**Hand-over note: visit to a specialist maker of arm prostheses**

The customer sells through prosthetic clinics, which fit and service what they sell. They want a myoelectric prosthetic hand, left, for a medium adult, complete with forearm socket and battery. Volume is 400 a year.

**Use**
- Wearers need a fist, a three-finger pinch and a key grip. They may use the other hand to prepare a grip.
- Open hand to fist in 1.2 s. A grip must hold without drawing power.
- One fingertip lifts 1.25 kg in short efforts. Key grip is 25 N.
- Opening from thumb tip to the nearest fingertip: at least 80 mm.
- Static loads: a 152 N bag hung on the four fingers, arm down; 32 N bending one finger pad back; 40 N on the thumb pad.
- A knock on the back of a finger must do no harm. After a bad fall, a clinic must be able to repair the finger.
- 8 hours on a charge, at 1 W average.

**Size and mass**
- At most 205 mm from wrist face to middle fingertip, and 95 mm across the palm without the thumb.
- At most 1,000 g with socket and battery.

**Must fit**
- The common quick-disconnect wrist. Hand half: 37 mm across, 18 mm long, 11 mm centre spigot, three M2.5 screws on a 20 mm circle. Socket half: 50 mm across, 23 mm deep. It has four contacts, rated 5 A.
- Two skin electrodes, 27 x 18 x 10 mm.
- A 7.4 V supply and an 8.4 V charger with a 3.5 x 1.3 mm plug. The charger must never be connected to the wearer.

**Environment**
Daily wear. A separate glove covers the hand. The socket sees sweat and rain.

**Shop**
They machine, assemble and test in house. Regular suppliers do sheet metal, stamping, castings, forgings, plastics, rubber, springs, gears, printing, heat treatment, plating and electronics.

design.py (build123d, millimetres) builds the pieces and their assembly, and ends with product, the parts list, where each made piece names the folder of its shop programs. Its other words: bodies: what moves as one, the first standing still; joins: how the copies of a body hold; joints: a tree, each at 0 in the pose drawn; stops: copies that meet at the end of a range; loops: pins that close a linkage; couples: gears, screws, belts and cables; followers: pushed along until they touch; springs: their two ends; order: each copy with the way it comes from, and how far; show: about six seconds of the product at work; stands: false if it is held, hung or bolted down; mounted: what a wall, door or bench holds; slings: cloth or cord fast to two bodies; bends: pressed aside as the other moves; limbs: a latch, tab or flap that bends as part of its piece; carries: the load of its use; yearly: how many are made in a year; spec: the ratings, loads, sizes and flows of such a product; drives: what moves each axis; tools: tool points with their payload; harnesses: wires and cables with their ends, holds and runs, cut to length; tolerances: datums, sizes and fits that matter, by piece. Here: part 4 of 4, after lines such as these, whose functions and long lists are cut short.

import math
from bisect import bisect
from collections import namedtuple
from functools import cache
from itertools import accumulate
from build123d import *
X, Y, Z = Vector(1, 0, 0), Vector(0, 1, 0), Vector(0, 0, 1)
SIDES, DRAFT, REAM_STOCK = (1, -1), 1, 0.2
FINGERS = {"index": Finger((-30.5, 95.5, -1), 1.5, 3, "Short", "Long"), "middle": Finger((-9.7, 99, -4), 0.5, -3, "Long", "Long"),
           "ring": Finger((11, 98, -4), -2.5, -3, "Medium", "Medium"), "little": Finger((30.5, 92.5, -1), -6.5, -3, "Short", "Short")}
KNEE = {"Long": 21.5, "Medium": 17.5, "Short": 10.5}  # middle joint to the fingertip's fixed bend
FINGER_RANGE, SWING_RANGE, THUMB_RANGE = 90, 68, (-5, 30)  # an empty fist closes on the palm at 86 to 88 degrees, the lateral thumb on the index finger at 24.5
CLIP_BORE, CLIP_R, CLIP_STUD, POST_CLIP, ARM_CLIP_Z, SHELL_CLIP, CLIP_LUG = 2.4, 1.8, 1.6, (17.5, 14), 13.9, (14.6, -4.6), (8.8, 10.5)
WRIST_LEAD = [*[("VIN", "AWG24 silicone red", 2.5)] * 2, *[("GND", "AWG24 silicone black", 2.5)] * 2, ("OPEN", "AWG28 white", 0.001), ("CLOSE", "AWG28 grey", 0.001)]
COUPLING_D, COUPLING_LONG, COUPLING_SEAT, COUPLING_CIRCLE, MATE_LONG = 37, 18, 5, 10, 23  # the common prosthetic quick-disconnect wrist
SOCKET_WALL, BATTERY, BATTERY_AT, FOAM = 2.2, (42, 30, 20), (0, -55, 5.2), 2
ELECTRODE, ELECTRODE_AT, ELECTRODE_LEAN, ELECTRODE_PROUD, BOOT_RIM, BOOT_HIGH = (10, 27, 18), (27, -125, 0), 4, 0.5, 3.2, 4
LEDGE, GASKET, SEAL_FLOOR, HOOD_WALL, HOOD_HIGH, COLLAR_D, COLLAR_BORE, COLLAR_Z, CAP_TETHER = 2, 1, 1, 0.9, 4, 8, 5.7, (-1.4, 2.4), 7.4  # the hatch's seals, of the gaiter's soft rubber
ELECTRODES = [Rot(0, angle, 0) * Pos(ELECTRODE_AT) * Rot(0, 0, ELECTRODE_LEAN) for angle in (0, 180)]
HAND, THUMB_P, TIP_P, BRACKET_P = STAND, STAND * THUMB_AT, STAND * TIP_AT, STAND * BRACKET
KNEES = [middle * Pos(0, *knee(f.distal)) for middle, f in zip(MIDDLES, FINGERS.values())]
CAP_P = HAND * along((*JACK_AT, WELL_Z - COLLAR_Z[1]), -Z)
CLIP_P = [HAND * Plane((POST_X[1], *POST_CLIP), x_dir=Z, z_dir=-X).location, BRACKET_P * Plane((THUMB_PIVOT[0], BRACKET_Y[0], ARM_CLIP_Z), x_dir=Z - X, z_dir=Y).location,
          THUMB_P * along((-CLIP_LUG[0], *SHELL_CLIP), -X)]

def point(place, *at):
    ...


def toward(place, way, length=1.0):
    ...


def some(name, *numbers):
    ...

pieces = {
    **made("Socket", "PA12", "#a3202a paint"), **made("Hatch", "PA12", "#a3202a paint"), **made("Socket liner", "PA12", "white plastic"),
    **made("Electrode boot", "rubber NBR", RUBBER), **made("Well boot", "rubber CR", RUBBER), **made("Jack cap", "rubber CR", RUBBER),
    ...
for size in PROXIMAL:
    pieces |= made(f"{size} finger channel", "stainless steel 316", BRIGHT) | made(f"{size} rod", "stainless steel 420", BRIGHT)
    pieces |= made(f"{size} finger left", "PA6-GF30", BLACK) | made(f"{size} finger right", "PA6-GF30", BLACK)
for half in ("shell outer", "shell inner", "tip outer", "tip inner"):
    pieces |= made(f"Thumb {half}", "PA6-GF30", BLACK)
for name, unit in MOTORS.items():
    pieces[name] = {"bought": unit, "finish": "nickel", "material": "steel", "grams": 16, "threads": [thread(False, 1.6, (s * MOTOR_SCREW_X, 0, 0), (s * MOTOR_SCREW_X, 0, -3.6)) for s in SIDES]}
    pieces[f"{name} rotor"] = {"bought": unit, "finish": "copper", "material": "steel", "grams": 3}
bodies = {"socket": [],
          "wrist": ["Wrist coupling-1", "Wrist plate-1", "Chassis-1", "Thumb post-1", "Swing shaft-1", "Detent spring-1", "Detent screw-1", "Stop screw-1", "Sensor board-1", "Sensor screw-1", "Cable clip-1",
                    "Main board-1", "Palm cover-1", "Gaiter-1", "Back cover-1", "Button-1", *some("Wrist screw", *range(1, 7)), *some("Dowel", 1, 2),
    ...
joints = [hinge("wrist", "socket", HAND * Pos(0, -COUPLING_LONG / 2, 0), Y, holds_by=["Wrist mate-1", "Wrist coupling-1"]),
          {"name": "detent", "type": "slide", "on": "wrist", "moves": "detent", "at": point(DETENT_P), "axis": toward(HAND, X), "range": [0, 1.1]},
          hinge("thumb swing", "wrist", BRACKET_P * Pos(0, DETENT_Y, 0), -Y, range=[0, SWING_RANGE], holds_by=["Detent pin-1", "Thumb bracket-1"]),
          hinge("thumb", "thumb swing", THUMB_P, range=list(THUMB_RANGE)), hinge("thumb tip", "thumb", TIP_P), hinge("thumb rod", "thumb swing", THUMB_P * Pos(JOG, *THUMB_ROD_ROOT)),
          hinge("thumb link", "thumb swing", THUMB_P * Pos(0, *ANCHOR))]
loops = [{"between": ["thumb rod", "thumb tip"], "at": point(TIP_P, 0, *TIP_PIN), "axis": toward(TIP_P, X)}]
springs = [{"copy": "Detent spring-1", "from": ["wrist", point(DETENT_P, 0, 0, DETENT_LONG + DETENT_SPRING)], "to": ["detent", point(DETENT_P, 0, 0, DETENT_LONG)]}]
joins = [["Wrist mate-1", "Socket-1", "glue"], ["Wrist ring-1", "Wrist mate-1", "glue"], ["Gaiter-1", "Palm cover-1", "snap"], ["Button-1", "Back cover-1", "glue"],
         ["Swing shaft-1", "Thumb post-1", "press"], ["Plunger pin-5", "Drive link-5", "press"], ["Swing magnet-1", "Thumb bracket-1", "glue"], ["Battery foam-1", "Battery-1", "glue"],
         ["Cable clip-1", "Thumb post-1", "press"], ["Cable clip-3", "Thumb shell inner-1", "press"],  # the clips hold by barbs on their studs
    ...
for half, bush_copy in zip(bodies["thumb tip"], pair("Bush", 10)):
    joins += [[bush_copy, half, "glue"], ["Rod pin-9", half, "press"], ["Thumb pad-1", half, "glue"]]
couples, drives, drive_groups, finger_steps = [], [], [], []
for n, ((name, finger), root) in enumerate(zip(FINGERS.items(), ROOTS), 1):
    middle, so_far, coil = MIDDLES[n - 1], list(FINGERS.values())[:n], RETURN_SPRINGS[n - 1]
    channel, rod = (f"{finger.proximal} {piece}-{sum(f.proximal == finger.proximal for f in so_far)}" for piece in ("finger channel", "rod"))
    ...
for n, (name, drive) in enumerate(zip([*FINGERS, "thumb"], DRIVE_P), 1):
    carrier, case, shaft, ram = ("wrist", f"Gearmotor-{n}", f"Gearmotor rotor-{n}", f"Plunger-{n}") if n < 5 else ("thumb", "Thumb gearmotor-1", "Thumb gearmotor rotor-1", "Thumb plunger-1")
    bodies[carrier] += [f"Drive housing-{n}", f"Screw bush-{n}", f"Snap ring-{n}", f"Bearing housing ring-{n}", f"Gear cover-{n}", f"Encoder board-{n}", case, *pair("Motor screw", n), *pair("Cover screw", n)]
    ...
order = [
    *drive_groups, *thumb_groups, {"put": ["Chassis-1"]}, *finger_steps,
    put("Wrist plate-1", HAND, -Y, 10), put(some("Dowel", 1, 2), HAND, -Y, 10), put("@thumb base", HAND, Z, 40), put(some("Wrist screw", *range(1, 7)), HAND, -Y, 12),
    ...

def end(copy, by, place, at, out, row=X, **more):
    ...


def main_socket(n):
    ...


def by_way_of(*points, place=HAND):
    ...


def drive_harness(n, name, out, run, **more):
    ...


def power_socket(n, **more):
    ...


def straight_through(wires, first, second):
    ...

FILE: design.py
harnesses = [
    *(drive_harness(n, name, -Y, [length]) for n, (name, length) in enumerate(zip(FINGERS, (23, 21, 21, 22)), 1)),
    drive_harness(5, "thumb", -Y, [43, *by_way_of((-6, 9, -11), (-4, 14, -1), (2.8, 17.5, 7)), "post", 47, *by_way_of((2.5, 19.5, 19), (-0.5, 24, 22), (-3.5, 20, 24.5), (-3, 12, 25), (-7, 7.5, 27.5)),
                                   "arm", 31, *by_way_of((0, -2.5, -3.5), (-2, 3, -6.5), (-6.6, 9, -5.5), place=THUMB_P), "shell", 27, *by_way_of((-6.5, 22, -5.5), (-3, 25, -6.3), (0, 21, -6.3), place=THUMB_P)],
                  holds={name: {"by": f"Cable clip-{n}", "at": point(place, 0, 0, -CLIP_R), "along": toward(place, X)} for n, name, place in zip((1, 2, 3), ("post", "arm", "shell"), CLIP_P)}),
    {"name": "Sensor lead", "after": "Main board-1", "ends": {"main": main_socket(6), "sensor": {"board": "Sensor board-1", "ref": "J1", "out": toward(HAND, -Y)}},
     "runs": [["main", 36, *by_way_of((-13.5, 9.5, -15.5), (-9.3, 11, -11), (-11, 14.5, -3)), "sensor"]],
     "wires": straight_through([(net, f"AWG32 silicone {colour}", 0.005) for net, colour in (("+3V3", "orange"), ("SWING", "white"), ("GND", "black"))], "main", "sensor")},
    {"name": "Wrist lead", "after": "Main board-1", "ends": {"main": {**main_socket(7), "fitted_in_place": True}, "ring": end("Wrist coupling-1", "lead", HAND, (0, 3, 1), Y, -X, pitch=1.4)},
     "runs": [["main", 35, *by_way_of((7, 8.3, -12), (6.5, 12, -3.5), (2, 10, 1)), "ring"]], "wires": straight_through(WRIST_LEAD, "main", "ring")},
    {"name": "Socket lead", "after": "@power unit", "ends": {"power": power_socket(2), "ring": end("Wrist mate-1", "lead", HAND, (4, -MATE_LONG, 6), -Y, pitch=1.4)},
     "runs": [["power", 40, *by_way_of((9, -28.5, -11), (9, -32, -1)), "ring"]], "wires": straight_through(WRIST_LEAD, "power", "ring")},
    {"name": "Battery lead", "after": "@battery", "ends": {"power": power_socket(1), "battery": end("Battery-1", "lead", HAND * Pos(BATTERY_AT), (-6.5, BATTERY[1] / 2, 0), Y, pitch=1.6)},
     "runs": [["power", 40, *by_way_of((-8, -28.5, -8)), "battery"]],
     "wires": straight_through([("BAT+", "AWG24 silicone red", 2.5)] * 2 + [("BAT-", "AWG24 silicone black", 2.5)] * 2, "power", "battery")},
    *({"name": f"{signal.title()} electrode lead", "after": "@inner cup",
       "ends": {"power": power_socket(n + 2, keyed="each lies on its own side"), "skin": end(f"Electrode-{n}", "lead", HAND * place, (7.7, ELECTRODE[1] / 2, 0), Y, Z, pitch=0.8)},
       "runs": [{"via": ["power", 75, *by_way_of((s * 13, -77, -26), (s * 28, -95, -14)), "skin"], "cover": "bonded"}],
       "wires": straight_through([(net, "AWG28 grey", 0.005) for net in ("VSKIN", signal, "GND")], "power", "skin")} for n, s, place, signal in zip((1, 2), SIDES, ELECTRODES, ("OPEN", "CLOSE")))]


def grip(seconds, fingers=(0, 0, 0, 0), thumb=0, swing=0, wrist=0):
    return {"move": {**dict(zip(FINGERS, fingers)), **{f"{name} link": 0 for name in FINGERS}, "thumb": thumb, "thumb swing": swing, "wrist": wrist}, "seconds": seconds}


TRIPOD, KEY, LATERAL = (37.5, 42, 84, 84), (54, 76, 82, 84), dict(swing=SWING_RANGE, wrist=25)
product = {
    "name": "Myoelectric prosthetic hand", "yearly": 400,  # of this size and side
    "pieces": pieces, "bodies": bodies, "joins": joins, "joints": joints, "loops": loops, "couples": couples, "springs": springs, "drives": drives,
    "followers": [{"joint": "detent", "between": ["Detent pin-1", "Thumb bracket-1"], "toward": -1}],
    "stops": [{"joint": "thumb swing", "at": 0, "between": ["Thumb bracket-1", "Stop screw-1"]}, {"joint": "thumb swing", "at": SWING_RANGE, "between": ["Thumb bracket-1", "Thumb post-1"]},
              *({"joint": "thumb", "at": at, "between": ["Thumb plunger-1", copy]} for at, copy in zip(THUMB_RANGE, ("Drive housing-5", "Screw bush-5")))],
    "limbs": [{"name": "jack cap", "of": "Jack cap-1", "box": [[-COLLAR_D, -COLLAR_D, -3], [CAP_TETHER - 2, COLLAR_D, 3]], "at": point(CAP_P, CAP_TETHER - 2, 0, SEAL_FLOOR), "axis": toward(CAP_P, Y), "range": [0, 130]}],
    "slings": [["Gaiter-1", "wrist", "thumb"]],
    # The gaiter's folds give way to what moves in the thumb's root. The lead screw lies in its housing, which they can't enter.
    "bends": [["Gaiter-1", copy] for copy in ("Thumb bracket-1", "Thumb rod-1", "Link pin-5", "Drive link-5", "Plunger pin-5", "Lead screw-5")],
    "harnesses": harnesses, "order": order,
    "tolerances": {"together": [[f"{size} finger right", f"{size} finger left"] for size in KNEE]},  # the rod pin's hole is drilled and reamed through the screwed pair
    "tools": [{"on": "Finger pad-2", "at": point(KNEES[1], 0, 12, 11), "payload_kg": 1.25}],
    "show": [grip(1.1, TRIPOD, 12), grip(1.1), grip(0.8, **LATERAL), grip(1.1, KEY, **LATERAL), grip(0.7, KEY, 24.5, **LATERAL), grip(1.1, **LATERAL), grip(0.8)],
    "carries": [{"on": some("Finger pad", 1, 2, 3, 4), "newtons": 152, "way": toward(HAND, Y)}],
    "stands": False, "mounted": ["Socket-1"],  # on the wearer's forearm
    "spec": {"grams": 591 + 280,
             "volts": 7.4, "watts": 1, "run_hours": 8,
             "loads": [{"on": "Finger pad-2", "newtons": 32, "way": toward(KNEES[1], -Z)}, {"on": "Thumb pad-1", "newtons": 40, "way": toward(TIP_P, -Z)}]},
}
